**Kick-off: collaborative robot arm with syringe dispenser**

Contract assemblers of electronics and appliances still lay sealing paste by hand, and they can't fence off their benches. We will build them a six-axis collaborative robot arm that stands on the bench, scans a part and dispenses onto it. We plan 3,000 a year. The dispensing tool changes with the customer's paste, so it is released in small lots.

**Work**
- 5 kg at the tool flange, tool included, at 850 mm from the base axis with the tool pointing down.
- One turn each way at every joint, at 180°/s. Endless turning isn't needed.
- Repeatability ±0.05 mm.
- Contact forces at the tool measured up to 50 N.
- 5 ml Luer-lock syringes, emptied in one stroke at 3 bar. The customer's laser line scanner (0.8 kg, 24 V, 6 W) rides along and must keep its calibration when the dispenser comes off.

**Place**
- Base within 200 × 200 mm at table level, cable apart. Table bolts are M8 at 120 × 140 mm. Existing pedestals have four M8 threads on a 132 mm circle and two 8 mm dowels.
- Tool face to ISO 9409-1-50-4-M6.
- At most 26 kg complete, for two people to lift.
- IP54: paste, dust and wet cloths.
- Our present control box supplies 48 V DC, 200 W in typical use, and an RS-485 bus.

**Safety and service**
- ISO 10218-1. If the supply fails at standstill, the loaded tool may sink 30 mm at most.
- Customers have no robot technicians: a joint must be exchangeable on the bench with hand tools.

**Cost**
Works cost of €9,000 at most, tool included.

**Means**
We mill, turn, coat and assemble in house. Regular suppliers cover sheet metal, castings in sand and dies, forgings, extrusions, plastic and rubber moulding, printing, springs, stampings, gears, motors and circuit boards.

The designer's answer:

**What the load asks of each joint**

The joints lie 425 mm (shoulder to elbow), 392.2 mm (elbow to wrist 1) and 99.7 mm (on to the last axis) apart, 917 mm when stretched. With the tool down at 850 mm and its flange level with the foot's face, shoulder and wrist 1 stand 742 mm apart. The two links span 817 mm, so the elbow stays bent.

Planning masses, to be weighed: upper arm with two joints 8.1 kg, forearm 2.9, wrist links 1.4 and 1.3, flange unit 0.4.

| Joint | Static need, stretched | Lasting / peak torque |
|---|---|---|
| Base | no gravity torque; about 110 N m of tilt | 140 / 150 N m |
| Shoulder | 5 × 9.81 × 0.917 = 45 N m, plus about 62 for the arm | 140 / 150 N m |
| Elbow | about 44 N m | 140 / 150 N m |
| Wrist 1 | 5 × 9.81 × 0.141 = 6.9 N m, plus about 2 | 14 / 28 N m |
| Wrist 2 | 5 × 9.81 × 0.0996 = 4.9 N m, plus the flange unit | 14 / 28 N m |
| Wrist 3 | 2.5 N m if the load sits 50 mm off axis | 14 / 28 N m |

**Choices that shape the arm**

| Question | Chosen | Rejected, and why |
|---|---|---|
| Joint sizes | three large modules, three small | Six large ones add about 7 kg, giving 30 kg, and about 60 N m at the shoulder, which then needs 167 of its 140. |
| Elbow | the large module | A third size would suit 44 N m, but splits 9,000 like modules a year and adds a casting die. Cost decides. |
| Gear | strain wave, 101:1 | A planetary gear with 3 arcmin of play moves the tool 0.8 mm at 917 mm. |
| Wires through joints | twisted in a hollow shaft | Slip rings allow endless turning, which nobody asked for. |
| Holding without power | sprung pin in a star on the motor shaft | A disc brake's magnet must overcome the full clamping spring. This pin's spring gives about half a newton. |
| Large couplings | face teeth under a split clamp | Axial screws would have to be reached from inside closed links. |

The forearm steps sideways by 131.2 mm, which leaves 50.7 mm between the faces of the two tubes.

**Inside a joint**

At 180°/s the motor runs at 30 × 101 = 3,030 rpm. The large motor, 85 mm across with an 18 mm stack, gives 1.85 N m; × 101 × 0.75 efficiency = 140 N m. The small one gives 0.42 N m, or 32 N m geared, so there the gear's 14 N m sets the lasting limit. The bought gear units include crossed roller bearings, rated by the supplier at about 258 and 74 N m of tilt.

A hardened tube, bonded to the output flange, runs back through the motor shaft. It protects the wires and turns an absolute encoder ring beside the drive board. Two opposite readers cancel that ring's run-out. A second ring on the motor shaft serves the motor.

**Stopping without power**

The large star is gripped between two friction washers by 165 N: 2 × 0.35 × 165 × 0.0185 m = 2.1 N m, about 210 N m at the joint. That is twice the static need and 1.4 times the peak torque. In a hard stop the star slips and spares the gear.

Once the pin is down, four arms let the motor turn 90° at most, or 0.89° (0.0156 rad) at the joint. With the arm stretched and the tool down, shoulder, elbow and wrist 1 let the flange sink 0.0156 × (917 + 492 + 100) = 24 mm. The dispensing tip, 205 mm further out, sinks 0.0156 × 2,124 = 33 mm. The solenoid gets 12 V to lift the pin, then 45% of that to hold it: 5.4² / 24 = 1.2 W when cold.

If the supply fails at standstill, each drive board shorts its motor's windings to slow the fall. A capacitor keeps the bridge's low-side switches on until the star has met its pin. A diode keeps its charge from the solenoid, so that the pin drops at once.

**Links and couplings**

The upper tube is 86 mm across with a 3 mm wall. Five kilograms at full stretch bend it enough to lower the load by 0.12 mm. Its toothed ends are bonded over 20 mm and clocked by pins.

A large coupling has 18 teeth at a mean radius of 45 mm. At brake slip they carry 210 / 0.045 = 4.7 kN; their 30° flanks turn that into 8 kN of parting force before friction. The clamp's two M4 screws are reached from outside. Wrist links are lighter and use ten radial M2.5 screws under a narrow band.

**Pieces, and what each process asks**

| Pieces | Material | Process | Effect on the shape |
|---|---|---|---|
| Six housings, elbow bend | A356 | gravity die cast round sand cores, machined, powder coated | hollows may be wider than their mouths; 1 mm stock on machined faces |
| Arm tubes | 6061-T6 | extruded, ends faced and bored | one constant section |
| Foot, tube ends, seal rings | 6061-T6 | turned, milled or drilled | round bodies |
| Clamp halves | 7075-T6 | turned and drilled as a ring, slit | both halves share one profile |
| Output flanges | 7075-T6 | turned, milled, hard anodised | teeth or radial threads |
| Bearing plates | 6061-T6 | forged, turned, milled | deep cup near its final shape |
| Motor shafts, cable tubes, brake pins | 42CrMo4 | turned, hardened, ground | grinding only on working seats |
| Brake stars | spring steel | blanked from hard strip | flat, 1.5 mm |
| Caps | PP | injection moulded | 2 mm walls, tapered screw notches |
| Bands; sliding rings; gaskets | NBR; PTFE; foam | moulded; turned; die cut | simple rings |
| Sensor body, tool flange | 7075-T6 | turned, milled, dowel holes reamed as a pair | fit one way only |
| Table plate, tool plate, bracket, syringe holder | 6061-T6 | cut or milled from stock | flat seats, dowel holes |
| Dispenser cover | PA12 | sintered | open foot lets powder out; no mould to pay for in small lots |

The cost aim favours cast housings over milled ones, extruded tubes and shared modules. Gears, motors, bearings, seals, encoders, solenoids and the dispenser's stepper are bought.

**Keeping paste and water out**

Each cap closes on a foam gasket on a sloping rim. Rubber bands cover all ten seams, with edge lips against the shoulders. Where a seam turns, the lip runs on PTFE. Separate lip seals keep the grease in the gear. Bare metal faces would let water in under the foot, so an O-ring lies in its underside, inside the bolt circle. The dispenser's cover is open at foot and back, so its stepper must be ordered sealed to IP54, which the model doesn't ask for yet.

**Power and data**

200 W at 48 V is 4.2 A, so two wires a pole serve the base, shoulder and elbow. The wrists hang on fused single wires. The bus is a twisted pair. Between its ties the bundle takes one turn each way over 105 mm in shoulder and elbow and 87 mm in a wrist; in the base it has the longer way to the cable gland. On each drive board the controller and a supervisor can each stop the motor and drop the pin.

**The tool end**

Three gauged spokes, 9 mm wide and 5 mm thick, carry the flange and measure force. Scanner and dispenser bracket are screwed to one plate, the scanner below and the bracket on top, each on its own dowels. Four screws and two plugs free the dispensing head; the scanner stays screwed down.

The bracket holds the syringe 205 mm from the flange's axis. At 180 mm the dispenser cover would pass wrist 2's cap by only about 5 mm and could crush a finger as wrist 3 turns. Now about 30 mm is left, where a finger needs 25.

The pusher's 45 mm stroke in a 12 mm bore gives 5.1 ml. Three bar needs 0.3 × 113 = 34 N before piston friction; the stepper gives 60 N. It takes 12 W and the scanner 6 W, 0.75 A of the tool socket's 1 A at 24 V.

**Building and exchanging**

Each joint is built and tested on the bench: motor from the back, gear from the front, then brake, encoders and board. The arm grows upward from the foot, with wires fed through before each coupling closes. The bands, threaded on beforehand, slide over the closed seams; caps follow, then the tool. To exchange a large joint, slide the bands aside, take the caps off, unplug the bus wires, open the clamps and cut the wires' ties at both ends of the hollow shaft. A wrist comes off by its radial screws; the plug of the wires through its 8 mm bore is fitted after threading, so its contacts are pushed out first.

**Check against the brief**

| Target | Verdict |
|---|---|
| 5 kg at 850 mm | joint torques suffice at rest, about 107 of 140 N m at the shoulder even at 917 mm; the loaded arm in motion is to be tested |
| One turn each way | missed at the elbow, where links meet at about ±165°, at the shoulder, where the upper arm meets the bench, and with the tool down at wrist 3, where the dispenser cover meets wrist 1; drives and wires allow it, within the controller's collision limits. To the buyer: is that range enough? A full turn would need links laid out anew and a tall pedestal |
| 180°/s | to be tested under load |
| ±0.05 mm; 50 N sensing | to be tested |
| 5 ml at 3 bar | stroke met, 5.1 ml; piston friction to be tested |
| Scanner keeps calibration | scanner stays in place; to be tested |
| Base within 200 × 200 mm | met: plate 156 × 174 mm, gland 95 mm from the axis |
| Table, pedestal and tool faces | met: 9 mm holes at 120 × 140 mm for M8; four 8.5 mm holes and two 8 mm dowel seats on 132 mm; four M6 and a 6 mm dowel hole on 50 mm, round a 31.5 mm recess |
| 26 kg | met: 23.2 kg, partly estimated |
| IP54; 200 W; ISO 10218-1 | to be tested, IP54 with the sealed stepper; for ISO 10218-1 the performance level of the safety functions must also be worked out |
| 30 mm sink | missed at full stretch: about 33 mm at the dispensing tip, 24 mm at the flange, before slip and gear wind-up. The large stars must have six arms, with which the tip sinks 0.0104 × 1,819 + 0.0156 × 305 = 24 mm. In a free fall the shoulder can slip its star 107 / (210 − 107) = 1.04 times as far again, 18 mm more with four arms and 12 mm with six, which would make 36 mm, before the smaller slips of elbow and wrist 1. That is why the shorted windings slow it; their braking must be calculated before release, and slip and wind-up are to be tested |
| Joint exchange by hand tools | to be tested |
| €9,000 | not costed, which has to be done before release; shared modules, castings, extrusions and the sintered cover serve it |

Weak spots, of which the first two stay open:
- In some poses, among them the usual one with the tool down, the dispenser cover can reach wrist 1 or the forearm. The controller must keep it 25 mm away from them, the room that a finger needs. No release until this limit is designed and proven as a safety function.
- From full speed the large star sees about 1,000 MPa in strip that yields at 1,300, an estimate to be tested. If it breaks, the load falls: the six-armed star must be worked out anew for this blow. In repeated full-speed drops the pin must catch between arms that pass every 3.3 ms, where four pass every 5, and the star must still hold the loaded arm afterwards.
- The tool socket has no analogue inputs; their pins carry the tool's bus.

To the buyer: the model that follows doesn't yet have the six-armed stars. They hold up its release, because people work within the arm's reach.

design.py (build123d, millimetres) builds the pieces and their assembly, and ends with product, the parts list, where each made piece names the folder of its shop programs. Its other words: bodies: what moves as one, the first standing still; joins: how the copies of a body hold; joints: a tree, each at 0 in the pose drawn; stops: copies that meet at the end of a range; couples: gears, screws, belts and cables; springs: their two ends; order: each copy with the way it comes from, and how far; show: about six seconds of the product at work; stands: false if it is held, hung or bolted down; mounted: what a wall, door or bench holds; yearly: how many are made in a year; spec: the ratings, loads, sizes and flows of such a product; drives: what moves each axis; tools: tool points with their payload; harnesses: wires and cables with their ends, holds and runs, cut to length; tolerances: datums, sizes and fits that matter, by piece. Part 1 of 4:

FILE: design.py
"""Six-axis collaborative arm, 5 kg payload and 850 mm reach, on its table plate, with a syringe dispenser."""
import math
from collections import namedtuple
from functools import cache

from build123d import *


# ---- Axes
SHOULDER_HEIGHT = 162.5
UPPER_OFFSET = 137.8
UPPER_LENGTH = 425
FOREARM_OFFSET = 131.2
FOREARM_LENGTH = 392.2
WRIST_1_OFFSET = 126.7
WRIST_2_OFFSET = 99.7
FLANGE_OFFSET = 99.6
POSE = (42, 101, -124.5, -113.5, -90, 59)  # each joint's angle from the middle of its range
RANGE = 360  # the controller also keeps links, tool and table apart, which a range cannot say
SPEED = 180
RATIO = 101


# ---- Joint modules. Origin where joint axis and port axis cross; output toward -z, cap toward +z, port toward +x.
class Large:
    name = "Large"
    r, wall = 58, 3.5
    seam, front = -71, -63.5  # middle of the output coupling; front edge of the housing
    blend = (2, 16)  # between barrel and port: in the crotch, on the flanks
    rim, slope = 38.5, 20  # the cap's seat rises toward the port
    top, tilt, cap_r, cap_edge = 64, 9, 55, 5
    columns, column_r, posts = (45, 135, 225, 315), 49.5, (32, 22, 22, 32)
    gear, gear_r, gear_screw_r, screws, m = 25, 55, 51, 12, 4  # hat-type strain wave gear
    floor, brim, race, ring = -30, 3, 21, 10  # gear seat; widths of brim, main bearing and rigid ring
    ring_r, ring_screw_r, ring_screws, pitch_r, roller_r, roller = 42.5, 38.5, 16, 31.75, 44, 5
    gear_screw, ring_screw, cord, floor_wall = 35, 25, 1, 4.5
    skirt_r, seal_r, seal_w = 44.5, 47.5, 4  # output seal
    stator_r, gap_r, rotor_bore_r, stack, coil, bare = 42.5, 31.5, 25.5, 18, 5.5, 2.2  # frameless motor
    stack_z, sleeve_r, motor_torque = -17, 2.3, 1.85
    shaft_r, end_r, flat, shaft_bore_r, shaft_seal_r = 17.5, 16, 15, 12, 21
    bearing, bearing_r, bearing_w, shim_r, preload, preload_force = "6707", 22, 5, 19.5, 1.5, 100
    brake_force, brake_rate, brake_waves = 165, 25, 6  # N, N/mm; the star slips at 2.1 N m, 210 N m at the joint
    pin_r, star_root, star_waist = 36, (20.5, 2.7, 4.5), (19.3, 16)  # an arm's root: radius, half width, fillet; the ring between two arms: radius, fillet
    tube_r, tube_bore_r, tube_seat_r, tube_bearing, tube_bearing_r = 10, 8.5, 9.5, "6704", 13.5
    tube_seal_r, tube_seal_w = 13, 4
    washer_r, clip_t, clip_w, groove_r = 21, 0.65, 2.4, 15.55  # friction washer; spiral circlip and its groove
    code_r, reader_r, pole_pairs, motor_reader_angle = 28, 24.25, 64, 235  # encoder rings; the readers lie 1.8 inside the master track
    lead_r, lead_angle = 37, 158  # motor lead
    cup_r, fixings, seats, dowels, pad = 43, (75, 165, 195, 285), (35, 145, 215, 325), (180, 300), (52, 128)  # bearing plate's wall, angles on it
    plugs = {"shaft": ((4, -31.5), 0), "port": ((31.5, 0), 90), "motor": ((0, 29.5), 0), "brake": ((-30, -22), 0),
             "wrists": ((20, -25.5), 40)}  # place and angle on the board
    rated, peak, phase_wire, phase_amps = 140, 150, "AWG16 PTFE", 11  # lasting torque: the motor's, geared at 75% efficiency


class Small:
    name = "Wrist"
    r, wall = 38, 3
    seam, front = -53.75, -49
    blend = (3, 11)
    rim, slope = 24, 23
    top, tilt, cap_r, cap_edge = 55, 0, 35, 6
    columns, column_r, posts = (60, 180, 300), 29.5, (22, 22, 22)
    gear, gear_r, gear_screw_r, screws, m = 14, 35, 32, 8, 3
    floor, brim, race, ring = -25.5, 2.5, 14, 6
    ring_r, ring_screw_r, ring_screws, pitch_r, roller_r, roller = 25, 22, 8, 17.8, 27, 3
    gear_screw, ring_screw, cord, floor_wall = 25, 16, 0.6, 3.5
    skirt_r, seal_r, seal_w = 26.5, 28.5, 2.5
    stator_r, gap_r, rotor_bore_r, stack, coil, bare = 25, 17.5, 13, 14, 4, 1.6
    stack_z, sleeve_r, motor_torque = -14, 1.9, 0.42
    shaft_r, end_r, flat, shaft_bore_r, shaft_seal_r = 10, 9, 8.4, 6.5, 13
    bearing, bearing_r, bearing_w, shim_r, preload, preload_force = "6704", 13.5, 4, 11.5, 1, 50
    brake_force, brake_rate, brake_waves = 50, 10, 4  # N, N/mm; the star slips at 0.37 N m, 37 N m at the joint
    pin_r, star_root, star_waist = 20.5, (12.5, 1.8, 2), (12, 8)
    tube_r, tube_bore_r, tube_seat_r, tube_bearing, tube_bearing_r = 5, 4, 4.6, "6700", 7.5
    tube_seal_r, tube_seal_w = 7, 3
    washer_r, clip_t, clip_w, groove_r = 12, 0.55, 1.4, 8.7
    code_r, reader_r, pole_pairs, motor_reader_angle = 15, 11.25, 32, 55
    lead_r, lead_angle = 21.3, 230
    cup_r, fixings, seats, dowels, pad = 26, (75, 195, 315), (42, 162, 282), (208, 328), (76, 154)
    plugs = {"shaft": ((0, -18), 0), "port": ((18.5, 1), 90), "motor": ((-6.8, 15.3), 204), "brake": ((-20, -10), 0)}
    rated, peak, phase_wire, phase_amps = 14, 28, "AWG22 PTFE", 2.2  # lasting torque: the gear's limit


CAP_WALL, CAP_NOTCH, BEAD, BEAD_HEIGHT = 2, 6.2, 1.2, 4
CAP_RIB_AT, CAP_RIB_R = 31, (7.6, 5.8)  # under the wrist cap's back screw
CAP_PAD_ANGLE, CAP_PAD_W, CAP_PAD_TOP, CAP_PAD_T = 130, 16, 37, 0.6  # raised field beside it
GASKET, GASKET_FITTED = 2, 1.35  # the foam is drawn at its free thickness
BAND_T, BAND_STRETCH, SLIDE_W, SLIDE_SEAT = 1.5, 0.75, 2, 1.2
BAND_LIP = 0.4  # seals on the shoulder at each edge
STOCK = 1  # on the castings' machined faces
EDGE = 0.4  # lead-in chamfers
EDGE_BREAK = 0.5  # where a hand meets a cut edge
SHAFT_SEAL_W, TRACK_UNDER, TUBE_BEARING_W = 4, 0.05, 4  # the seal's track is under size, so that the bearing passes it
PLATE_T, PLATE_PILOT, PLATE_LIP, FLANGE_T = 3, 1.5, 1.2, 5  # bearing plate's rim, pilot and lip, output flange under its screws
SHIM_T, END_FLOAT, STOP_W = 0.3, 0.1, 0.6  # the shim behind the rear bearing is picked for this float to its stop
STAR_T, STAR_ARMS, WASHER_T, WAVE_H = 1.5, 4, 1, 2.5
STAR_TIP_W, STAR_TIP_R, STAR_WAIST_ANGLE, STAR_CLEAR = 2, 0.8, 30, 0.5  # the tips pass the lifted pin's shank by STAR_CLEAR
BUSH_BORE, BUSH_D, BUSH_L, BUSH_EDGE = 5, 7, 6, 0.2  # the brake pin's wrapped bush; a stop from full speed puts 140 MPa on its edge
PIN_ANGLE, PIN_STROKE, PIN_COLLAR, COLLAR_R, PIN_BUSH = 180, 2.5, 2.5, 5, (1 - BUSH_L, 1)
CUP_H, PAD_T, PAD_FITTED, BOARD_T, SEAT_R, HEAD_SUNK = 14.5, 0.5, 0.4, 1.6, 2.5, 3.5
SOLENOID_R, SOLENOID_H, NUT_R, NUT_T, NUT_SLOT = 5.5, 18, 5, 2, (1.2, 0.7)
SOLENOID_OHMS, HOLD_DUTY = 24, 0.45  # a 6 V coil on the 12 V rail
READER, READER_GAP, READER_ANGLES = (5, 5, 0.9), 0.4, (90, 270)  # two opposite readers cancel the output ring's run-out
MOTOR_READER, CODE_T, CODE_WEB, CODE_RIM = (2.1, 12.5, 9), 2.5, 1.5, 3
READER_CHIP, POLE_W = "iC-MU", 1.28  # the pole width of that chip: master tracks 52.2 across with 64 pairs and 26.1 with 32
CODE_LIP, LEAD_IN_ANGLE = 0.5, 25  # the output ring's lip stops on the cable tube's end; the tube's cone leads it into seal and bearing
SLEEVE_H = 7  # the motor leads' sleeve reaches past the brake star
CAM_RECESS = 2  # for the cam's circlip
TIE_W, TIE_TAIL, TIE_BED = 4, 7.5, 2  # window for a cable tie in the cable tube's tail
GUIDE_R, GUIDE_BORE_R, GUIDE_FLANGE = 7, 3, 1.5
for j in (Large, Small):
    j.race_z = j.floor - j.brim - j.race
    j.ring_z = j.race_z - j.ring
    j.screw_seat = j.front + j.m + 0.5
    j.cam_z, j.cam_top = j.ring_z + 1, j.race_z + 2
    j.front_z, j.rear_z = j.stack_z - 2.5, j.stack_z + j.stack + 3.5  # the shaft's shoulders at its bearings
    j.shim_z = j.rear_z + j.bearing_w
    j.deck = j.shim_z + SHIM_T + j.preload + PLATE_LIP  # floor of the bearing plate's cup
    j.star_z = j.deck + 0.5 + WASHER_T
    j.code_z = j.star_z + STAR_T + WASHER_T + WAVE_H  # the brake's spring holds the motor encoder's ring against the circlip
    j.clip_z = j.code_z + CODE_WEB
    j.shaft_end = j.clip_z + 2
    j.board_z = j.deck + CUP_H
    j.track_z = j.board_z - READER[2] - READER_GAP  # face of the output encoder's ring
    j.tie_z = j.ring_z - FLANGE_T - TIE_TAIL / 2
    j.board_r = j.column_r + 4
    j.star_r = j.pin_r - BUSH_BORE / 2 - STAR_CLEAR
    j.motor_reader_r = j.code_r + READER_GAP + MOTOR_READER[0] / 2
    j.way_x = j.stator_r + 2  # plate and board are cut back to here for the bus wires

# ---- Toothed clamp coupling, measured inward from the outside radius and along the axis from the seam
SEAM_HALF, FLANK = 6.5, 30
COUPLING_BORE, NECK, COVE, RIDGE, RIDGE_Z = 15, 11.5, 10.5, 9, 3.3
POCKET, KEY_POCKET, TOOTH_TIP, TOOTH_ROOT = 2.1, 2.9, 1.5, 0.3
ELBOW_R = 48
TEETH = {Large.r: 18, ELBOW_R: 14}
CLAMP_W, CLAMP_GAP, CLAMP_SCREW_IN, CLAMP_SEAT, CLAMP_HEAD = 12, 2.5, 6.5, 7, 7.4
# ---- Screwed wrist coupling
LIP, SPIGOT_R, SPIGOT = 7.5, 33, 7
SPIGOT_RELIEF = 0.3  # the forearm's end seats on its shoulder alone
WRIST_SCREWS = [side * a for side in (1, -1) for a in (30, 60, 90, 120, 150)]
KEY_D, KEY_L, KEY_IN, KEY_SLOT = 2, 6, 1.8, 3.2  # clocking pin
LIP_Z = Small.seam + LIP / 2
LARGE_PORT = UPPER_OFFSET + Large.seam
SHORT_PORT, LONG_PORT = WRIST_2_OFFSET + LIP_Z, WRIST_1_OFFSET + LIP_Z
# ---- Foot and links
TABLE_PLATE, TABLE_HOLES, TABLE_CORNER = (156, 174, 15), (120, 140), 3
FOOT_R, FOOT_RIM, FOOT_BORE_R, FOOT_BOLT_R, FOOT_SEAT = 74.5, 21, 54, 66, 20
FOOT_POCKET_R, FOOT_POCKET_AT, FOOT_POCKET_ANGLE = 8.5, 67.5, 50
FOOT_TOP = SHOULDER_HEIGHT + Large.seam
GLAND_Z, GLAND_FACE, EARTH_R, FOOT_CEILING = 13, 73, 48.5, 74
FOOT_SEAL_R, FOOT_CORD = 58, 2  # O-ring in the foot's underside, inside the bolt circle
UPPER_R, UPPER_WALL, UPPER_FLARE = 43, 3, 28
FOREARM_R, FOREARM_WALL, FOREARM_FLARE = 37.5, 2.5, 25
LAP, BOND, TUBE_SKIM, COLLAR = 20, 0.05, 0.3, 1  # bonded tube ends
KEY_PROUD, KEYWAY_W, KEYWAY_DEPTH = 0.8, 2.04, 1.4  # a pin in each end runs into a keyway in the tube and clocks it
BEND_Z, BEND_X, BEND_WALL = FOREARM_OFFSET + Large.seam, 70, 4
BEND_ROWS = [((-Large.r, BEND_Z - SEAM_HALF), (Large.r, BEND_Z - SEAM_HALF)), ((-44, 16), (58.8, 51.8)), ((-14, -17), (60, 50.1)),
             ((23, -39), (61.6, 48.8)), ((BEND_X - SEAM_HALF, -ELBOW_R), (BEND_X - SEAM_HALF, ELBOW_R))]  # x, z of back and throat
UPPER_TUBE = UPPER_LENGTH - 2 * (LARGE_PORT + UPPER_FLARE)
FOREARM_TUBE = FOREARM_LENGTH - BEND_X - FOREARM_FLARE - SHORT_PORT - COLLAR
# ---- Tool flange unit, in the frame of the last joint. The face is ISO 9409-1-50-4-M6.
SENSOR_R, SENSOR_END, SENSOR_BORE_R, SENSOR_LEDGE, SENSOR_WEB = 37.5, -93, 25, -74, (-84, -79)
SENSOR_HUB_R, SENSOR_SCREW_R, SPOKE_W, SPOKES, WINDOW_CORNER = 13, 9, 9, (30, 150, 270), 3.5
SENSOR_DOWEL_R, SENSOR_DOWEL_IN, SENSOR_DOWELS = 10, 5.5, (30, 150, 210)  # carry the tool's torque; body and flange are reamed as a pair, and fit one way only
FLANGE_R, FLANGE_BOLT_R, FLANGE_RECESS_R, FLANGE_RECESS, FLANGE_BACK, FLANGE_SINK = 31.5, 25, 15.75, 6.5, -88, 6.8
SOCKET_Z, SOCKET_FACE, SOCKET_FLAT = -81.5, 36.5, 12
TOOL_BOARD_R, TOOL_BOARD_SCREW_R, TOOL_BOARD_WAYS = 31, 28, ((19, 90), (19, 270))
TOOL_BOARD_SCREWS = (70, 195, 320)  # clear of the bus plug's way in and of the socket's thread; the board fits one way only
TOOL_BOARD_PLUGS = {"bus": (20, -3), "socket": (0, 9), "gauges": (0, -10)}
# ---- Dispenser and scanner, from the middle of the flange face
TOOL_PLATE_T, TOOL_PLATE_EDGE, TOOL_SCREW_SINK, TOOL_SCREW_SUNK = 6, 1, 14, 0.28
SCANNER_W, SCANNER_FRONT, SCANNER_BACK, SCANNER_H, SCANNER_CORNERS = 128, -84, 32, 55, (24, 36)
SCANNER_TOP, SCANNER_SEAM_X, SCANNER_SEAM_Z = -TOOL_PLATE_T, -36, -19
SCANNER_SCREWS = [(side * x, y) for side in (-1, 1) for x, y in ((29, -62), (44, 18))]
SCANNER_DOWELS = [(-45, -10), (45, -10)]  # keep the calibration when the scanner comes off
SCANNER_SOCKET, SCANNER_SOCKET_H, SCANNER_PLUG_H, SCANNER_KEYS = (-44, -42), 10, 25, (47, -55)
SYRINGE_Y = -205  # the cover passes the cap of wrist 2 by 30 as wrist 3 turns: room for a finger
HOLDER_W, HOLDER_NECK, HOLDER_T, HOLDER_WAIST, SHELF, CRADLE = 33, 29, 6, (-5, 3), (23, 31), (-52, -38)
HOLDER_FACE = SYRINGE_Y + 18
HOLDER_BACK = HOLDER_FACE + HOLDER_T
HOLDER_SCREWS = [(x, z) for x in (-9.5, 9.5) for z in (10, -20)]
HOLDER_DOWELS = [(0, 9), (0, -19)]
BRACKET_W, BRACKET_T, BRACKET_H, BRACKET_END, BRACKET_KNEE, BRACKET_NOSE = 25, 14.5, 40, -50, -110, 12  # from the plate out to the holder
BRACKET_SCREWS, BRACKET_DOWELS = [(x, y) for x in (-7, 7) for y in (-58, -76)], [(0, -55), (0, -79)]
DOWEL_SEAT, DOWEL_SLOT = 5, (2, 0.04)  # the second dowel of each pair sits in a slot that is so much longer and wider
SYRINGE_R, SYRINGE_TOP, SYRINGE_END, PISTON_Z, TIP_L = 7, -43, -98, -56, 25
LUER_R, LUER_PITCH = 4, 2.5  # ISO 80369-7
PUSHER, DOSE = (2, 14), (-6, 39)  # 45 mm in the 12 bore: 5.1 ml
BARREL_SLOT, THUMB_W, SLOT_H, MOUTH, MOUTH_ANGLE = 14.8, 16.6, 2.4, 1, 30  # room for the usual makes of syringe
STEM_RIB, STEM_SLOT, STEM_PAST = (9, 1.2), 7.5, 3  # the plunger's ribs lie crosswise in the pusher's slot, which keys them
STEPPER, STEPPER_H, STEPPER_HOLES, STEPPER_PILOT, STEPPER_LEAD_Z, LEAD_STUD = 28, 45, 23, 2, 48, 7  # NEMA 11
COVER_ROWS = [(SHELF[0], 42, 0), (68, 45, 60), (98, 29, -75), (127, 26, 0)]  # z, width at the back, radius of the belly and of the hollow neck
COVER_DEPTH, COVER_TAPER, COVER_CORNER, COVER_WALL = 36, 4, 3, 2  # its sides close in toward the front by COVER_TAPER degrees
COVER_VENT_Y, COVER_VENT_Z, COVER_SEAM_Y, COVER_SEAM = 10, 86, 5, 0.8
COVER_PIP = (2.2, 1.4, 1.5)  # on its top: radii and height
COVER_SWEEP = [(0, 61, 0), (0, 71, 14), (9, 82, 14), (10, 89, 0)]  # x, z, radius of the groove in its front
COVER_SCREW_Z, COVER_SCREW_SEAT, STEPPER_LEAD_X, COVER_NOTCH_W = SHELF[0] + 4, 19, 8, 26

PITCH = {2.5: 0.45, 3: 0.5, 4: 0.7, 5: 0.8, 6: 1, 8: 1.25}
HEADS = {2.5: (4.5, 2), 3: (5.5, 2.5), 4: (7, 3), 5: (8.5, 4), 6: (10, 5), 8: (13, 6)}  # ISO 4762: head, key
ON = (Align.CENTER, Align.CENTER, Align.MIN)
UP, DOWN = (0, 0, 1), (0, 0, -1)
PORT = Rot(0, 90, 0)  # turns z onto the port's axis
FLIP = Rot(180, 0, 0)
ABOUT_X = Plane(x_dir=(0, 1, 0), z_dir=(0, 0, -1), origin=(0, 0, 0))


# ---- Helpers
def tan(degrees):
    return math.tan(math.radians(degrees))


def polar(r, degrees, *z):
    return (r * math.cos(math.radians(degrees)), r * math.sin(math.radians(degrees)), *z)


def spaced(count, start=0.0):
    return [start + 360 * k / count for k in range(count)]


def corners(points):
    """A closed outline as (point, middle of the arc that leads to it or None). A third number rounds its corner, or chamfers it if negative."""
    path = []
    for before, here, after in zip(points[-1:] + points[:-1], points, points[1:] + points[:1]):
        p, size = Vector(*here[:2]), here[2] if len(here) > 2 else 0
        a, b = (Vector(*before[:2]) - p).normalized(), (Vector(*after[:2]) - p).normalized()
        half = math.radians(a.get_angle(b)) / 2
        if size > 0:
            reach = size / math.tan(half)
            path += [(p + a * reach, None), (p + b * reach, p + (a + b).normalized() * (size / math.sin(half) - size))]
        else:
            path += [(p - a * size, None), (p - b * size, None)] if size else [(p, None)]
    return path


def outline(points, plane=Plane.XZ):
    path = corners(list(points))
    edges = [Edge.make_three_point_arc(a, middle, b) if middle else Edge.make_line(a, b) for (a, _), (b, middle) in zip(path[-1:] + path, path)]
    return plane * Face(Wire(edges))


def ring_profile(inner, outer, z0, z1, edge=0.0):
    return [(inner, z0, -edge), (outer, z0, -edge), (outer, z1, -edge), (inner, z1, -edge)]


# kind: "through", "blind" (ends in the drill's point), "flat", "ream", "dowel" (blind, reamed), "tap" (blind) or "tap through"
Bore = namedtuple("Bore", "at along d depth kind sink pitch", defaults=("through", 0, 0))


def drilled(bore):
    """Diameter and depth of the drill that goes before the tap or reamer."""
    if bore.kind.startswith("tap"):
        pitch = bore.pitch or PITCH[bore.d]
        return bore.d - pitch, bore.depth + 2 * pitch * (bore.kind == "tap")
    return (bore.d - (0.1 if bore.kind == "dowel" else 0.2), bore.depth + (bore.kind == "dowel")) if bore.kind in ("ream", "dowel") else (bore.d, bore.depth)


def drill(bores):
    """Cuts these holes in the part that is being built."""
    tools = []
    for bore in bores:
        r, (pilot, deep) = bore.d / 2, drilled(bore)
        side = [(bore.sink / 2, 0), (r, bore.sink / 2 - r)] if bore.sink else [(r, 0)]
        side += [(r, bore.depth)] + [(pilot / 2, bore.depth), (pilot / 2, deep)] * (bore.kind in ("tap", "dowel"))
        point = side[-1][1] + side[-1][0] * tan(20) * (bore.kind in ("tap", "dowel", "blind"))
        tools.append(Plane(bore.at, z_dir=bore.along) * Solid.revolve(outline([(0, 0), *side, (0, point)]), 360, Axis.Z))
    add(tools, mode=Mode.SUBTRACT)


def turned(profile, bores=()):
    with BuildPart() as part:
        revolve(outline(profile), Axis.Z)
        if bores:
            drill(bores)
    return part.part


def ring(inner, outer, z0, z1, edge=0.0):
    return turned(ring_profile(inner, outer, z0, z1, edge))


def slanted(z, degrees):
    return Plane((0, 0, z), x_dir=(1, 0, tan(degrees)), z_dir=(-tan(degrees), 0, 1))


def slanted_disc(r, z, degrees):
    """Where a cylinder of radius r meets a slanted plane."""
    return slanted(z, degrees) * Face(Wire([Edge.make_ellipse(r * math.hypot(1, tan(degrees)), r)])).rotate(Axis.Z, 180)


# ---- Couplings
def coupling_rim(r, seam, way, start=0.0):
    """The rim under a clamp, from its bore round to the root of its neck; way: the side of the seam on which the piece lies."""
    rim = [(COUPLING_BORE, start), (COVE, start), (COVE, 1.4), (RIDGE, 2.7), (RIDGE, RIDGE_Z), (NECK, RIDGE_Z + (NECK - RIDGE) * tan(FLANK)), (NECK, SEAM_HALF)]
    return [(r - inward, seam + way * along) for inward, along in rim]


def tooth_list(r):
    """Angle and depth of each vee; the first is wider and fixes the orientation."""
    return [(angle, POCKET if angle else KEY_POCKET) for angle in spaced(TEETH[r])]


def vees(r, place):
    """Radial prisms that point along the z of place, which lies in the seam."""
    prisms = []
    for angle, depth in tooth_list(r):
        half = (depth + TOOTH_ROOT) / tan(FLANK)
        face = outline([(-half, -TOOTH_ROOT), (half, -TOOTH_ROOT), (0, depth)], Plane.YZ.offset(r - COUPLING_BORE - 1))
        prisms.append(place * Rot(0, 0, angle) * Solid.extrude(face, (COUPLING_BORE - RIDGE + 2, 0, 0)))
    return prisms


def tooth_gaps(r, place):
    """What is milled away between the teeth."""
    return [place * gap for gap in ring(r - COUPLING_BORE - 0.2, r - RIDGE, -TOOTH_ROOT, TOOTH_TIP + 0.2).cut(*vees(r, Location())).solids()]


def clamp_profile(r):
    half = [(r - COVE + 0.4, 1.1), (r - RIDGE + 0.4, 2), (r - RIDGE + 0.4, RIDGE_Z - 0.4 * tan(FLANK)),
            (r - NECK + 0.5, RIDGE_Z + (NECK - RIDGE - 0.5) * tan(FLANK)), (r - NECK + 0.5, CLAMP_W / 2), (r - BAND_T, CLAMP_W / 2, -EDGE)]
    return half + [(p[0], -p[1], *p[2:]) for p in half[::-1]]


def clamp_bores(r, side):
    xs = (r - CLAMP_SCREW_IN, CLAMP_SCREW_IN - r)
    if side < 0:
        return [Bore((x, -CLAMP_GAP / 2, 0), (0, -1, 0), 4, 9, "tap") for x in xs]
    return [b for x in xs for b in (Bore((x, 32, 0), (0, -1, 0), CLAMP_HEAD, 32 - CLAMP_SEAT, "flat"), Bore((x, CLAMP_SEAT, 0), (0, -1, 0), 4.3, CLAMP_SEAT))]


def clamp_half(r, side):
    with BuildPart() as clamp:
        revolve(outline(clamp_profile(r)), Axis.Z)
        split(bisect_by=Plane((0, side * CLAMP_GAP / 2, 0), z_dir=(0, side, 0)))
        drill(clamp_bores(r, side))
        if side > 0:
            with Locations([(x, CLAMP_SEAT + r / 2, 0) for x in (r, -r)]):
                Box(2 * CLAMP_SCREW_IN, r, CLAMP_HEAD, mode=Mode.SUBTRACT)  # the heads' seats are open to the outside
    return clamp.part


def radial(place, r, angle, z, *sizes):
    frame = Plane(place * Rot(0, 0, angle) * Pos(r, 0, z))
    return Bore(tuple(frame.origin), tuple(-frame.x_dir), *sizes)


def lip_bores(place):
    """Countersunk holes round a wrist lip; place lies in its middle."""
    return [radial(place, Small.r - BAND_T, angle, 0, 2.7, 4, "through", 5.6) for angle in WRIST_SCREWS]


def spigot_bores(place):
    """Threads and the clocking pin's hole round a wrist spigot; the z of place points away from the lip's housing."""
    return [radial(place, SPIGOT_R, angle, 0, 2.5, 5.5, "tap") for angle in WRIST_SCREWS] + [radial(place, SPIGOT_R, 0, LIP / 2 - KEY_IN, KEY_D, 3, "dowel")]


def key_slot(place):
    return place * Solid.make_box(6, KEY_D + 0.1, KEY_SLOT + 1, Plane((SPIGOT_R - 1, -KEY_D / 2 - 0.05, LIP / 2 - KEY_SLOT)))


# ---- Housings
def tee(r, z0, z1, reach, blend):
    """A barrel along z and a port of the same radius along x, with a blend that widens from the crotch to the flanks."""
    crotch, flank = blend
    corner, lean = math.sqrt(0.5), (r + crotch - flank) / r
    weights = [[1, corner, 1], [corner, 0.5, corner], [1, corner, 1]]
    faces = [Face(Wire.make_circle(r, plane)) for plane in (Plane.XY.offset(z0).rotated((0, 0, 90)), Plane.XY.offset(z1).rotated((0, 0, 90)), Plane.YZ.offset(reach))]
    faces.append(Face.extrude(Edge.make_three_point_arc((0, r, z0), (-r, 0, z0), (0, -r, z0)), (0, 0, z1 - z0)))
    for way, end in ((-1, z0), (1, z1)):
        barrel = Face.extrude(Edge.make_three_point_arc((0, r, 0), (r, 0, 0), (0, -r, 0)), (0, 0, end))
        port = Face.extrude(Edge.make_three_point_arc((0, r, 0), (0, 0, way * r), (0, -r, 0)), (reach, 0, 0))
        for face, edge in ((barrel, Plane((0, 0, way * flank), z_dir=(-lean, 0, way))), (port, Plane((flank, 0, 0), z_dir=(1, 0, -way * lean)))):
            faces += (face & edge * Solid.make_cylinder(4 * r, 4 * r)).faces()
        for y in (-r, r):
            rows = [[(x, side, way * (x + size)), (x, side, way * x), (x + size, side, way * x)] for x, side, size in ((0, y, flank), (r, y, crotch), (r, 0, crotch))]
            faces.append(Face.make_bezier_surface(rows, weights))
    for y in (-r, r):
        arcs = [Edge.make_bezier((0, y, z), (0, y, 0), (flank, y, 0), weights=weights[0]) for z in (-flank, flank)]
        faces.append(Face(Wire([*arcs, Edge.make_line((0, y, -flank), (0, y, flank))])))
    return Solid(Shell(faces)).fix()


def port_shoulder(j, port):
    return port - (SEAM_HALF if j is Large else LIP)


def port_bore(j):
    return j.r - COUPLING_BORE if j is Large else SPIGOT_R


def gear_angles(j):
    return spaced(j.screws, 180 / j.screws)


def ring_angles(j):
    return spaced(j.ring_screws, 180 / j.ring_screws)


@cache
def housing_skin(j, port):
    """The outside of the casting, with stock on its three mouths."""
    shoulder = port_shoulder(j, port)
    with BuildPart() as skin:
        add(tee(j.r, j.front - STOCK, j.top + j.r, shoulder + STOCK, j.blend))
        split(bisect_by=slanted(j.rim + STOCK, j.slope), keep=Keep.BOTTOM)
        with BuildSketch(Plane.YZ.offset(shoulder + STOCK)):
            Circle(j.r - (RIDGE if j is Large else BAND_T) + STOCK)
        extrude(amount=port - shoulder)
    return skin.part


@cache
def housing_room(j, port, past=2):
    """The hollow of the casting, run on past its mouths: round the gear seat, bearing hub, motor sleeve and bosses"""
    inside, back, shoulder = j.r - j.wall, j.floor + j.floor_wall, port_shoulder(j, port)
    sleeve, sleeve_top, hub_top = j.stator_r + j.wall, j.deck - PLATE_T + STOCK, j.front_z - 0.5
    hub, neck, well = j.bearing_r + j.wall + 0.5, j.shaft_r + 1.2, j.stator_r - j.bare + 0.7
    with BuildPart() as side:
        revolve(outline([(0, 0), (inside - 0.4, 0), (inside - 0.4, shoulder - j.wall, 3), (port_bore(j) - 1.5, shoulder - j.wall),
                         (port_bore(j) - 1.5, port + past), (0, port + past)], ABOUT_X), Axis.X)
        revolve(outline([(0, j.front), (j.r + 0.5, j.front), (j.r + 0.5, back), (sleeve + 3, back), (sleeve + 3, j.top), (0, j.top)]), Axis.Z, mode=Mode.SUBTRACT)
        with Locations((0, 0, back)):
            Box(2 * max(j.r + 0.5, shoulder - j.wall) if port < LONG_PORT else j.r, 2 * j.r, j.r, align=(Align.CENTER, Align.CENTER, Align.MAX), mode=Mode.SUBTRACT)
    with BuildPart() as room:
        revolve(outline([(0, j.front - past), (j.gear_r - STOCK, j.front - past), (j.gear_r - STOCK, j.floor - STOCK, 2), (neck, j.floor - STOCK), (neck, hub_top),
                         (hub, hub_top, 1), (hub, back, 2), (well, back, 2), (well, sleeve_top), (sleeve, sleeve_top), (sleeve, back, 2), (inside, back),
                         (inside, j.top + past), (0, j.top + past)], Plane.XZ.rotated((0, 0, 180))), Axis.Z)
        add(side.part)
        for angles, r, size, top in ((gear_angles(j), j.gear_screw_r, j.m, j.floor + 3 * j.m), (j.fixings, j.column_r, 3.6, sleeve_top)):
            with BuildSketch(Plane.XY.offset(back - 1)):
                with Locations([Rot(0, 0, angle) for angle in angles]):
                    add(outline([(sleeve - 1, -size), (max(r + size, inside) + 1.5, -size, 1.5), (max(r + size, inside) + 1.5, size, 1.5), (sleeve - 1, size)], Plane.XY))
            extrude(amount=top - back + 1, mode=Mode.SUBTRACT)
    return room.part


def gear_seat(j):
    """Turned from the front: the gear's bore and seat, and the shaft seal's bore."""
    web = j.bearing_r - j.bearing_w / 3
    return [(j.gear_r, j.front, -EDGE), (j.gear_r, j.floor), (j.shaft_seal_r, j.floor, -EDGE), (j.shaft_seal_r, j.floor + SHAFT_SEAL_W),
            (min(web, j.shaft_seal_r - 0.8), j.floor + SHAFT_SEAL_W), (min(web, j.shaft_seal_r - 0.8), j.front_z - j.bearing_w)]


def motor_seat(j):
    """Cut from the back, true to the gear's seat: the front bearing's sliding seat (H6) with its lead-in, and the stator's."""
    return [(j.bearing_r + 0.005, j.front_z - j.bearing_w), (j.bearing_r + 0.005, j.front_z - 1), (j.bearing_r + 2, j.stack_z), (j.stator_r + 0.02, j.stack_z),
            (j.stator_r + 0.02, j.deck - PLATE_T), (j.r - j.wall - 0.5, j.deck - PLATE_T), (j.r - j.wall - 0.5, j.deck)]


def port_profile(j, port):
    """The port's turned end, from its bore to its outside."""
    shoulder = port_shoulder(j, port)
    if j is Large:
        return [(port_bore(j), j.r + 1.5), *coupling_rim(j.r, port, -1), (j.r + 1, shoulder)]
    return [(SPIGOT_R, port - SPIGOT), (SPIGOT_R, port, -EDGE), (j.r - BAND_T, port), (j.r - BAND_T, shoulder), (j.r + 1, shoulder)]


def housing_bores(j):
    return ([Bore(polar(j.gear_screw_r, angle, j.floor), UP, j.m, 2 * j.m, "tap") for angle in gear_angles(j)]
            + [Bore(polar(j.column_r, angle, j.deck - PLATE_T), DOWN, 3, 7, "tap") for angle in j.fixings])


def housing(j, port):
    end = port_profile(j, port)
    with BuildPart() as part:
        add(housing_skin(j, port))
        add(housing_room(j, port), mode=Mode.SUBTRACT)
        split(bisect_by=slanted(j.rim, j.slope), keep=Keep.BOTTOM)
        revolve(outline([(0, j.front - 2), (j.r + 1, j.front - 2), (j.r + 1, j.front + SLIDE_SEAT), (j.r - BAND_T, j.front + SLIDE_SEAT), (j.r - BAND_T, j.front),
                         *gear_seat(j), *motor_seat(j), (0, j.deck)]), Axis.Z, mode=Mode.SUBTRACT)
        revolve(outline([(0, end[0][1]), *end, (j.r + 1, port + 2), (0, port + 2)], ABOUT_X), Axis.X, mode=Mode.SUBTRACT)
        drill(housing_bores(j))
        if j is Large:
            add(vees(j.r, PORT * Pos(0, 0, port) * FLIP), mode=Mode.SUBTRACT)
        else:
            drill(lip_bores(PORT * Pos(0, 0, port - LIP / 2)))
            add(key_slot(PORT * Pos(0, 0, port - LIP / 2)), mode=Mode.SUBTRACT)
    return part.part


# ---- Caps, gaskets and bands
def cap_seat(j):
    return j.rim + GASKET_FITTED * math.hypot(1, tan(j.slope))


def post_tops(j):
    return [polar(j.column_r, angle, j.board_z - PAD_FITTED + post) for angle, post in zip(j.columns, j.posts)]


def cap_dome(j, inset, drop):
    with BuildPart() as dome:
        loft([slanted_disc(j.r - inset, cap_seat(j) - drop, j.slope), slanted_disc(j.cap_r - inset, j.top - inset, j.tilt)], ruled=True)
        fillet(dome.faces().filter_by(GeomType.PLANE).sort_by(Axis.Z)[-1].edges(), j.cap_edge - inset)
    return dome.part


def screw_notches(j, wall):
    """The seats of the cap's screws, open to the side."""
    with BuildPart() as notch:
        with BuildSketch(Plane.XY.offset(CAP_WALL - wall)), Locations((6, 0)):
            SlotCenterToCenter(12, CAP_NOTCH + 2 * wall)
        extrude(amount=15, taper=-1.5)
    return [Pos(*top) * Rot(0, 0, angle) * notch.part for top, angle in zip(post_tops(j), j.columns)]


def wrist_cap_relief():
    """The rib under the back screw, and the raised field beside it."""
    j, half = Small, CAP_PAD_W / 2
    with BuildPart() as relief:
        field = [(-half - 0.7, 0), (half + 0.7, 0), (half, CAP_PAD_TOP, 1), (-half, CAP_PAD_TOP, 1)]
        extrude(outline(field, Plane.YZ.rotated((0, 0, CAP_PAD_ANGLE))), 2 * j.r, dir=polar(1, CAP_PAD_ANGLE, 0))
        add(cap_dome(j, -CAP_PAD_T, 0), mode=Mode.INTERSECT)
        with Locations(Pos(-CAP_RIB_AT, 0, j.deck)):
            Cone(*CAP_RIB_R, post_tops(j)[1][2] + CAP_WALL - j.deck, align=ON)
        split(bisect_by=slanted(cap_seat(j) + BEAD_HEIGHT / 2, j.slope))
    return relief.part


@cache
def cap_outside(j):
    with BuildPart() as cap:
        loft([slanted_disc(j.r + BEAD, cap_seat(j), j.slope), slanted_disc(j.r + BEAD - 0.15, cap_seat(j) + BEAD_HEIGHT, j.slope)], ruled=True)
        fillet(cap.faces().filter_by(GeomType.PLANE).sort_by(Axis.Z)[-1].edges(), 0.6)
        add(cap_dome(j, 0, -1))
        if j is Small:
            add(wrist_cap_relief())
        add(screw_notches(j, 0), mode=Mode.SUBTRACT)
    return cap.part


@cache
def cap_room(j):
    with BuildPart() as room:
        add(cap_dome(j, CAP_WALL, 1))
        add(screw_notches(j, CAP_WALL), mode=Mode.SUBTRACT)
    return room.part


def cap(j):
    with BuildPart() as part:
        add(cap_outside(j))
        add(cap_room(j), mode=Mode.SUBTRACT)
        drill([Bore(top, UP, 3.4, CAP_WALL) for top in post_tops(j)])
    return part.part


def gasket_radii(j):
    return [(r * math.hypot(1, tan(j.slope)), r) for r in (j.r + 0.3, j.r - j.wall)]


def gasket(j):
    with BuildPart() as part:
        with BuildSketch():
            Ellipse(*gasket_radii(j)[0])
            Ellipse(*gasket_radii(j)[1], mode=Mode.SUBTRACT)
        extrude(amount=GASKET)
    return part.part


def band_edge(r, width, side):
    """One edge with its sealing lip, from the bore outward. A band is drawn with its free bore and lips and its stretched outside"""
    return [(r - inward, side * (width / 2 + out)) for inward, out in ((BAND_T + BAND_STRETCH, 0), (1.3, 0), (1, BAND_LIP), (0.7, BAND_LIP), (0.4, 0), (0, 0))]


def band(r, width):
    return turned(band_edge(r, width, -1) + band_edge(r, width, 1)[::-1])


def slide_ring_profile(j):
    """Shut in between the housing's shoulder and the band, whose lip presses on it; it ends 0.2 short of the turning link."""
    return ring_profile(j.r - BAND_T - 0.045, j.r, j.front + SLIDE_SEAT - SLIDE_W, j.front + SLIDE_SEAT)


# ---- Output side of a joint
def output_flange_profile(j):
    face = j.ring_z - FLANGE_T
    skirt = [(j.skirt_r, j.race_z - 0.5, -EDGE), (j.ring_r + 0.02, j.race_z - 0.5, -EDGE), (j.ring_r + 0.02, j.ring_z), (j.tube_seat_r, j.ring_z), (j.tube_seat_r, face, -EDGE)]
    if j is Large:
        return [(j.r - COUPLING_BORE, face), *coupling_rim(j.r, j.seam, 1, -TOOTH_TIP), (j.skirt_r, j.seam + SEAM_HALF), *skirt]
    return [(13, face), (17, LIP_Z - SPIGOT), (SPIGOT_R - 0.02, LIP_Z - SPIGOT, -0.5), (SPIGOT_R - 0.02, j.front - 0.5), (j.skirt_r, j.front - 0.5), *skirt]


def output_flange_bores(j):
    face, places = j.ring_z - FLANGE_T, [polar(j.ring_screw_r, angle) for angle in ring_angles(j)]
    sunk = [Bore((*p, LIP_Z - SPIGOT), UP, 6, face - LIP_Z + SPIGOT, "flat") for p in places] if j is Small else []
    return sunk + [Bore((*p, face), UP, j.m + 0.4, FLANGE_T) for p in places]


def output_flange(j):
    with BuildPart() as part:
        revolve(outline(output_flange_profile(j)), Axis.Z)
        drill(output_flange_bores(j))
        if j is Large:
            add(tooth_gaps(j.r, Pos(0, 0, j.seam) * FLIP), mode=Mode.SUBTRACT)
        else:
            drill(spigot_bores(Pos(0, 0, j.seam)))
    return part.part


def cable_tube_profile(j, stock=0.0):
    """Tail and flange seat, the track of seal and bearing, its lead-in cone, and the encoder ring's seat. stock: on what is ground."""
    z0, neck, track, seat = j.tie_z - TIE_TAIL / 2, j.track_z - CODE_T, j.tube_r - 0.005 + stock, j.tube_seat_r + 0.01 + stock
    cone, end = (j.tube_r - j.tube_seat_r) / tan(LEAD_IN_ANGLE), j.track_z - CODE_LIP
    return [(j.tube_bore_r, z0, -0.3), (j.tube_seat_r - 0.01, z0), (j.tube_seat_r - 0.01, j.ring_z), (track, j.ring_z), (track, neck - cone),
            (seat, neck), (seat, end, -0.2 - stock), (j.tube_bore_r, end, -0.1)]


def cable_tube(j):
    with BuildPart() as tube:
        revolve(outline(cable_tube_profile(j)), Axis.Z)
        with Locations((j.tube_bore_r - TIE_BED - j.tube_r, 0, j.tie_z)):
            Box(2 * j.tube_r, 2 * j.tube_r, TIE_W, mode=Mode.SUBTRACT)
    return tube.part


def seal_ring_profile(j):
    return [(j.skirt_r + 0.6, j.front), (j.gear_r - 0.06, j.front), (j.gear_r - 0.06, j.race_z, -EDGE), (j.seal_r, j.race_z, -0.3),
            (j.seal_r, j.race_z - j.seal_w), (j.skirt_r + 0.6, j.race_z - j.seal_w)]


def seal_ring_bores(j):
    return [b for angle in gear_angles(j) for b in (Bore(polar(j.gear_screw_r + 1, angle, j.front), UP, 2 * j.m + 2, j.screw_seat - j.front, "flat"),
                                                    Bore(polar(j.gear_screw_r, angle, j.screw_seat), UP, j.m + 0.3, j.race_z - j.screw_seat))]


def lip_seal(inner, outer, z0, width, way=1):
    """A rubber-covered ring with one lip; way: the side of its back, z0, on which the grease lies."""
    return turned([(r, z0 + way * z) for r, z in ((outer, 0), (outer, width), (outer - 0.7, width), (outer - 0.7, 0.7), (inner + 1.1, 0.7), (inner + 0.5, 0.7 * width),
                                                  (inner, 0.6 * width), (inner, 0.45 * width), (inner + 0.6, 0))])


def o_ring(r, cord):
    with BuildPart() as part:
        Torus(r, cord / 2)
    return part.part


def o_ring_groove(j, r, z, way):
    return [(r - 0.7 * j.cord, z), (r - 0.7 * j.cord, z + way * 0.75 * j.cord), (r + 0.7 * j.cord, z + way * 0.75 * j.cord), (r + 0.7 * j.cord, z)]


def ring_seal_r(j):
    return j.pitch_r + 2 * j.cord + 0.1


# ---- The strain wave gear with its crossed roller bearing, as bought
def flexspline(j):
    inner, z = j.pitch_r - 0.7, j.floor - j.brim
    return turned([(inner, j.ring_z + 0.5), (inner, j.floor - 0.6, 1.2), (j.ring_r - 3, j.floor - 0.6), (j.ring_r - 3, j.floor), *o_ring_groove(j, j.ring_r, j.floor, -1),
                   (j.gear_r - 0.01, j.floor, -0.6), (j.gear_r - 0.01, z), (j.roller_r + 0.5, z), (j.roller_r + 0.5, z + 0.5), (j.ring_r - 3, z + 0.5), (j.ring_r - 3, j.floor - 1),
                   (inner + 0.4, j.floor - 1, 0.8), (inner + 0.4, j.race_z), (j.pitch_r - 0.05, j.race_z), (j.pitch_r - 0.05, j.ring_z + 0.5)],
                  [Bore(polar(j.gear_screw_r, angle, z), UP, j.m + 0.5, j.brim) for angle in gear_angles(j)])


def raceway(j, way):
    middle, half = j.race_z + j.race * 0.65, j.roller * math.sqrt(0.5) + 0.03
    return [(j.roller_r + way * 0.3, j.race_z), (j.roller_r + way * 0.3, middle - half + 0.3), (j.roller_r + way * half, middle),
            (j.roller_r + way * 0.3, middle + half - 0.3), (j.roller_r + way * 0.3, j.race_z + j.race)]


def outer_race(j):
    return turned([*raceway(j, 1), (j.gear_r - 0.01, j.race_z + j.race), (j.gear_r - 0.01, j.race_z)],
                  [Bore(polar(j.gear_screw_r, angle, j.race_z), UP, j.m + 0.5, j.race) for angle in gear_angles(j)])


def roller_set(j):
    """The crossed rollers, drawn as the ring that they sweep"""
    middle, half = j.race_z + j.race * 0.65, j.roller * math.sqrt(0.5)
    return turned([(j.roller_r - half, middle), (j.roller_r, middle - half), (j.roller_r + half, middle), (j.roller_r, middle + half)])


def race_threads(j):
    return [Bore(polar(j.ring_screw_r, angle, j.race_z), UP, j.m, j.ring_screw - FLANGE_T - j.ring + 1.5, "flat") for angle in ring_angles(j)]


def inner_race(j):
    return turned([*raceway(j, -1), (j.pitch_r + 1, j.race_z + j.race, -1), (j.pitch_r + 1, j.race_z)], race_threads(j))


def circular_spline(j):
    return turned([(j.pitch_r, j.ring_z), *o_ring_groove(j, ring_seal_r(j), j.ring_z, 1), (j.ring_r, j.ring_z, -0.5), (j.ring_r, j.race_z), (j.pitch_r, j.race_z)],
                  [Bore(polar(j.ring_screw_r, angle, j.ring_z), UP, j.m + 0.4, j.ring) for angle in ring_angles(j)])


def flatted(j, play=0.0):
    """The section of the motor shaft's ends: round, with two flats."""
    with BuildSketch() as section:
        Circle(j.end_r + play)
        Rectangle(3 * j.end_r, 2 * (j.flat + play), mode=Mode.INTERSECT)
    return section.sketch


def wave_generator(j):
    """The oval cam, which slides onto the shaft's flats, and its thin ball bearing; both are drawn round"""
    z0, r, recess, hub = j.cam_z, j.pitch_r - 0.75, j.end_r + j.clip_w + 0.5, j.end_r + 3
    with BuildPart() as cam:
        revolve(outline([(0, z0 + CAM_RECESS), (recess, z0 + CAM_RECESS), (recess, z0), (0.78 * r, z0), (0.78 * r, z0 + 0.8), (0.94 * r, z0 + 0.8), (0.94 * r, z0), (r, z0), (r, j.race_z),
                         (0.94 * r, j.race_z), (0.94 * r, j.race_z - 0.8), (0.78 * r, j.race_z - 0.8), (0.78 * r, j.race_z), (hub, j.race_z), (hub, j.cam_top), (0, j.cam_top)]), Axis.Z)
        extrude(flatted(j), z0, mode=Mode.SUBTRACT)
    return cam.part


# ---- Motor
def stator(j):
    outer, inner, top = j.stator_r - j.bare, j.gap_r + 1.3, j.stack_z + j.stack
    with BuildPart() as part:
        revolve(outline([(j.gap_r, j.stack_z), (inner, j.stack_z), (inner, j.stack_z - j.coil, -1), (outer, j.stack_z - j.coil, -1), (outer, j.stack_z), (j.stator_r, j.stack_z, -0.3),
                         (j.stator_r, top), (outer, top), (outer, top + j.coil, -1), (inner, top + j.coil, -1), (inner, top), (j.gap_r, top)]), Axis.Z)
        with Locations((0, 0, j.stack_z - j.coil), (0, 0, top + j.coil)), PolarLocations((outer + inner) / 2, 18):
            Box(outer - inner + 2, 1, 1.5 * j.coil, mode=Mode.SUBTRACT)  # between the coils
        with Locations(polar(j.lead_r, j.lead_angle, top + 1)):
            Cylinder(j.sleeve_r, j.deck + SLEEVE_H - top, align=ON)  # sleeve of the phase leads
    return part.part


def rotor(j):
    with BuildPart() as part:
        revolve(outline(ring_profile(j.rotor_bore_r, j.gap_r - 0.6, j.stack_z - 1, j.stack_z + j.stack + 1, 0.3)), Axis.Z)
        with Locations((0, 0, j.stack_z - 1)), PolarLocations(j.gap_r - 0.6, 16):
            Box(4, 0.6, j.stack + 2, align=ON, mode=Mode.SUBTRACT)  # between the magnets
    return part.part


def shaft_profile(j, stock=0.0):
    """Cam seat, seal track, front bearing, rotor seat, rear bearing, brake seat; in the bore, the cable tube's bearing and seal. stock: on the seats that are ground."""
    cam, track, seat, bore = j.end_r - 0.005 + stock, j.shaft_r - TRACK_UNDER + stock, j.shaft_r + 0.005 + stock, j.tube_bearing_r - 0.005 - stock
    end, abut, rotor_r = j.end_r - 0.02, j.shaft_r + 0.25 * j.bearing_w, j.rotor_bore_r - 0.02
    bearing, brake, front_clip, rear_clip, groove = j.front_z - j.bearing_w, j.star_z - WASHER_T, j.cam_z + CAM_RECESS - j.clip_t, j.clip_z + j.clip_t, j.clip_t + 0.05
    return [(end, j.cam_z, -0.3), (end, front_clip), (j.groove_r, front_clip), (j.groove_r, front_clip + groove), (cam, front_clip + groove), (cam, j.cam_top),
            (track, j.cam_top, -EDGE), (track, bearing), (seat, bearing), (seat, j.front_z), (abut, j.front_z), (abut, j.stack_z - 2),
            (rotor_r + 1, j.stack_z - 2), (rotor_r + 1, j.stack_z - 1), (rotor_r, j.stack_z - 1), (rotor_r, j.rear_z - 2, -EDGE), (abut, j.rear_z - 2, 0.8), (abut, j.rear_z),
            (seat, j.rear_z), (seat, brake, -0.3), (end, brake), (end, rear_clip - groove), (j.groove_r, rear_clip - groove), (j.groove_r, rear_clip), (end, rear_clip),
            (end, j.shaft_end, -0.3), (bore, j.shaft_end, -0.2), (bore, j.shaft_end - TUBE_BEARING_W), (j.shaft_bore_r, j.shaft_end - TUBE_BEARING_W),
            (j.shaft_bore_r, j.cam_z + j.tube_seal_w), (j.tube_seal_r, j.cam_z + j.tube_seal_w), (j.tube_seal_r, j.cam_z, -0.3)]


def shaft_flats(j):
    """From each end of the shaft to its shoulder."""
    return (j.cam_z, j.cam_top), (j.shaft_end, j.star_z - WASHER_T)


def motor_shaft(j):
    with BuildPart() as shaft:
        revolve(outline(shaft_profile(j)), Axis.Z)
        for end, shoulder in shaft_flats(j):
            with Locations([(0, side * (j.flat - 0.01 + 2), (end + shoulder) / 2) for side in (1, -1)]):
                Box(2 * j.end_r, 4, abs(end - shoulder), mode=Mode.SUBTRACT)
    return shaft.part


def bearing_ring(bore_r, outer_r, width, outer):
    split_r = bore_r + 0.32 * (outer_r - bore_r)
    race = [(split_r + 0.02 * outer + out, width * along) for out, along in ((0, 0), (0, 0.3), (0.8, 0.3), (0.8, 0.7), (0, 0.7), (0, 1))]
    seat = outer_r if outer else bore_r
    return turned([*race, (seat, width, -0.3), (seat, 0, -0.3)])


def wave_spring(inner, outer, height, waves):
    """At its working height; the waves are drawn as steps"""
    with BuildPart() as spring:
        revolve(outline(ring_profile(inner, outer, 0, height)), Axis.Z)
        for z, start in ((0, 0), (0.4, 180 / waves)):
            with Locations((0, 0, z)), PolarLocations(outer, waves, start):
                Box(outer, 2.5 * inner / waves, height - 0.4, align=ON, mode=Mode.SUBTRACT)
    return spring.part

def bearing_plate_profile(j):
    """A cup. Its pilot (h5) centres the rear bearing, a step behind that stops the shaft, and its wall carries the drive board and takes its heat to the housing."""
    rim, pilot, seat, stop = j.deck - PLATE_T, j.stator_r + 0.01, j.bearing_r + 0.005, j.shim_z + SHIM_T + END_FLOAT
    return [(j.shim_r, j.deck), (j.cup_r, j.deck, 0.4), (j.cup_r, j.board_z), (j.board_r, j.board_z), (j.board_r, rim), (pilot, rim), (pilot, rim - PLATE_PILOT, -EDGE),
            (j.bearing_r + 2.5, rim - PLATE_PILOT), (j.bearing_r + 2.5, j.rear_z), (seat, j.rear_z, -0.3), (seat, stop), (j.bearing_r - STOP_W, stop),
            (j.bearing_r - STOP_W, j.deck - PLATE_LIP), (j.shim_r, j.deck - PLATE_LIP)]


def bearing_plate_bores(j):
    def on_wall(angles, below, *sizes):
        return [Bore(polar(j.column_r, angle, j.board_z - below), DOWN, *sizes) for angle in angles]

    return [*on_wall(j.fixings, 0, 6, HEAD_SUNK, "flat"), *on_wall(j.fixings, HEAD_SUNK, 3.3, CUP_H + PLATE_T - HEAD_SUNK), *on_wall(j.columns, PAD_FITTED, 3, 7, "tap"),
            *on_wall(j.seats, 0, 2.5, 5.5, "tap"), *on_wall(j.dowels, PAD_FITTED, KEY_D, KEY_L - BOARD_T - 2 * PAD_FITTED, "dowel"),
            Bore(polar(j.pin_r, PIN_ANGLE, j.deck), DOWN, BUSH_D, PLATE_T + PLATE_PILOT, "ream")]


def lead_slot(j):
    """Long enough for a stator that is bonded in 3 degrees off."""
    with BuildSketch() as slot, Locations(Rot(0, 0, j.lead_angle) * Pos(j.lead_r, 0)):
        SlotCenterToCenter(4, 2 * j.sleeve_r + 1.2, rotation=90)
    return slot.sketch


def bearing_plate(j):
    with BuildPart() as plate:
        revolve(outline(bearing_plate_profile(j)), Axis.Z)
        split(bisect_by=Plane.YZ.offset(j.way_x), keep=Keep.BOTTOM)
        with BuildSketch(Plane.XY.offset(j.board_z)):  # room for the thermal pad, round the board's hard seats
            Circle(j.board_r + 1)
            with Locations([polar(j.column_r, angle) for angle in j.seats]):
                Circle(SEAT_R, mode=Mode.SUBTRACT)
        extrude(amount=-PAD_FITTED, mode=Mode.SUBTRACT)
        extrude(lead_slot(j), j.deck, mode=Mode.SUBTRACT)
        drill(bearing_plate_bores(j))
    return plate.part


# ---- Brake, encoders and drive electronics
def star_outline(j):
    """Tapered arms on a slender ring, which spring together when an arm strikes the pin. From full speed the large star brings 0.15 J of its own:
    800 N on the pin and about 1000 MPa in strip that yields at 1300."""
    half = [(j.star_r, STAR_TIP_W / 2, STAR_TIP_R), j.star_root, (*polar(j.star_waist[0], STAR_WAIST_ANGLE), j.star_waist[1])]
    arm = [(x, -y, size) for x, y, size in half[::-1]] + half
    return [(*polar(math.hypot(x, y), angle + math.degrees(math.atan2(y, x))), size) for angle in spaced(STAR_ARMS, 180 / STAR_ARMS) for x, y, size in arm]


def brake_star(j):
    with BuildPart() as star:
        extrude(outline(star_outline(j), Plane.XY), STAR_T, dir=UP)
        Hole(j.end_r + 0.1)
    return star.part


def friction_washer(j):
    with BuildPart() as washer:
        Cylinder(j.washer_r, WASHER_T, align=ON)
        extrude(flatted(j, 0.05), WASHER_T, mode=Mode.SUBTRACT)
    return washer.part


def circlip(j):
    with BuildPart() as clip:
        revolve(outline(ring_profile(j.groove_r, j.groove_r + j.clip_w, 0, j.clip_t), Plane.YZ), Axis.Z, 355)
    return clip.part


# The pin is drawn lifted, as it stands while the arm has power; z from the floor of the bearing plate's cup.
# Its bush alone guides it: its eye hangs loosely on a cross pin in the plunger's fork.
COLLAR_Z, COLLAR_TOP = PIN_BUSH[1] + PIN_STROKE, PIN_BUSH[1] + PIN_STROKE + PIN_COLLAR
PIN_R, LINK_Z, LINK_PLAY, EYE_R, NOSE_Z = BUSH_BORE / 2 - 0.025, 8.5, 0.2, 1.2, 11.5
PIN_PROFILE = [(0, PIN_BUSH[0] + PIN_STROKE), (PIN_R, PIN_BUSH[0] + PIN_STROKE, -0.3), (PIN_R, COLLAR_Z), (COLLAR_R, COLLAR_Z), (COLLAR_R, COLLAR_TOP), (EYE_R, COLLAR_TOP),
               (EYE_R, LINK_Z + 1.5, -0.3), (0, LINK_Z + 1.5)]
PIN_EYE = Bore((EYE_R, 0, LINK_Z - LINK_PLAY), (-1, 0, 0), 1 + 2 * LINK_PLAY, 2 * EYE_R)
PIN_SPRING = dict(wire=0.3, outer=5.8, active_coils=5, free_length=11, fitted_length=NOSE_Z - COLLAR_TOP)  # 0.3 N dropped, 0.55 N lifted
PLUNGER_TOP, PLUNGER_GAP = 26, 0.2


def make_brake_pin_bush():
    """Its butt seam is not drawn"""
    return ring(BUSH_BORE / 2, BUSH_D / 2, 0, BUSH_L, BUSH_EDGE)


def make_solenoid():
    z = CUP_H + BOARD_T
    return turned([(2.3, NOSE_Z), (4, NOSE_Z), (4, z), (SOLENOID_R, z), (SOLENOID_R, z + SOLENOID_H, -0.6), (0, z + SOLENOID_H), (0, PLUNGER_TOP + PLUNGER_GAP),
                   (2.3, PLUNGER_TOP + PLUNGER_GAP)])


def make_solenoid_plunger():
    with BuildPart() as plunger:
        revolve(outline(ring_profile(0, 2.25, LINK_Z - 1.5, PLUNGER_TOP), Plane.YZ), Axis.Z)
        with Locations((0, 0, LINK_Z)):
            Box(2 * (EYE_R + LINK_PLAY), 5, 4, mode=Mode.SUBTRACT)
            Cylinder(0.5, 5, rotation=(0, 90, 0), mode=Mode.SUBTRACT)
    return plunger.part


def make_solenoid_nut():
    """Round, with slots in its face: at any angle it clears a wrist's bearing plate by 0.5 and its output ring by 1."""
    with BuildPart() as nut:
        with BuildSketch():
            Circle(NUT_R)
            Circle(4, mode=Mode.SUBTRACT)
        extrude(amount=-NUT_T)
        with Locations((0, 0, -NUT_T)):
            Box(3 * NUT_R, *NUT_SLOT, align=ON, mode=Mode.SUBTRACT)
    return nut.part


def motor_encoder_ring(j):
    with BuildPart() as part:
        revolve(outline([(0, 0), (j.code_r, 0), (j.code_r, CODE_RIM), (j.code_r - 2, CODE_RIM), (j.code_r - 2, CODE_WEB), (0, CODE_WEB)]), Axis.Z)
        extrude(flatted(j), CODE_WEB, mode=Mode.SUBTRACT)
    return part.part


def output_encoder_ring(j):
    outer, back, stop = j.code_r - 0.5, j.track_z - CODE_T, j.track_z - CODE_LIP
    return turned([(j.tube_seat_r, back), (outer, back), (outer, j.track_z), (j.tube_bore_r, j.track_z, -0.3), (j.tube_bore_r, stop), (j.tube_seat_r, stop)])


def reader(size):
    with BuildPart() as part:
        Box(*size, align=(Align.CENTER, Align.CENTER, Align.MAX))
    return part.part


def thermal_pad(j):
    """Lies under the three half bridges; it is drawn at its free thickness"""
    with BuildPart() as pad:
        revolve(outline(ring_profile(j.cup_r, j.board_r, 0, PAD_T), Plane.XZ.rotated((0, 0, j.pad[0]))), Axis.Z, j.pad[1] - j.pad[0])
    return pad.part


def drive_board(j):
    with BuildPart() as board:
        with BuildSketch() as disc:
            Circle(j.board_r)
            with Locations((j.way_x + 10, 0)):
                RectangleRounded(20, 16, 3, mode=Mode.SUBTRACT)
            fillet(disc.vertices().group_by(Axis.X)[-1], 1.5)
            Circle(GUIDE_R, mode=Mode.SUBTRACT)  # the bus plug passes, so the board comes off alone
            with Locations(Rot(0, 0, j.lead_angle) * Pos(j.lead_r + 11, 0), *[Rot(0, 0, angle) * Pos(j.column_r + 9.8, 0) for angle in j.columns]):
                SlotCenterToCenter(20, 7, mode=Mode.SUBTRACT)  # for the motor leads, and clear round the cap's posts
        extrude(amount=BOARD_T)
        drill([Bore(polar(r, angle, 0), UP, d, BOARD_T) for r, angles, d in ((j.column_r, j.seats, 2.7), (j.column_r, j.dowels, KEY_D + 0.05), (j.pin_r, [PIN_ANGLE], 8.1)) for angle in angles])
    return board.part


GUIDE_TOP = GUIDE_FLANGE + TIE_W + 2.5
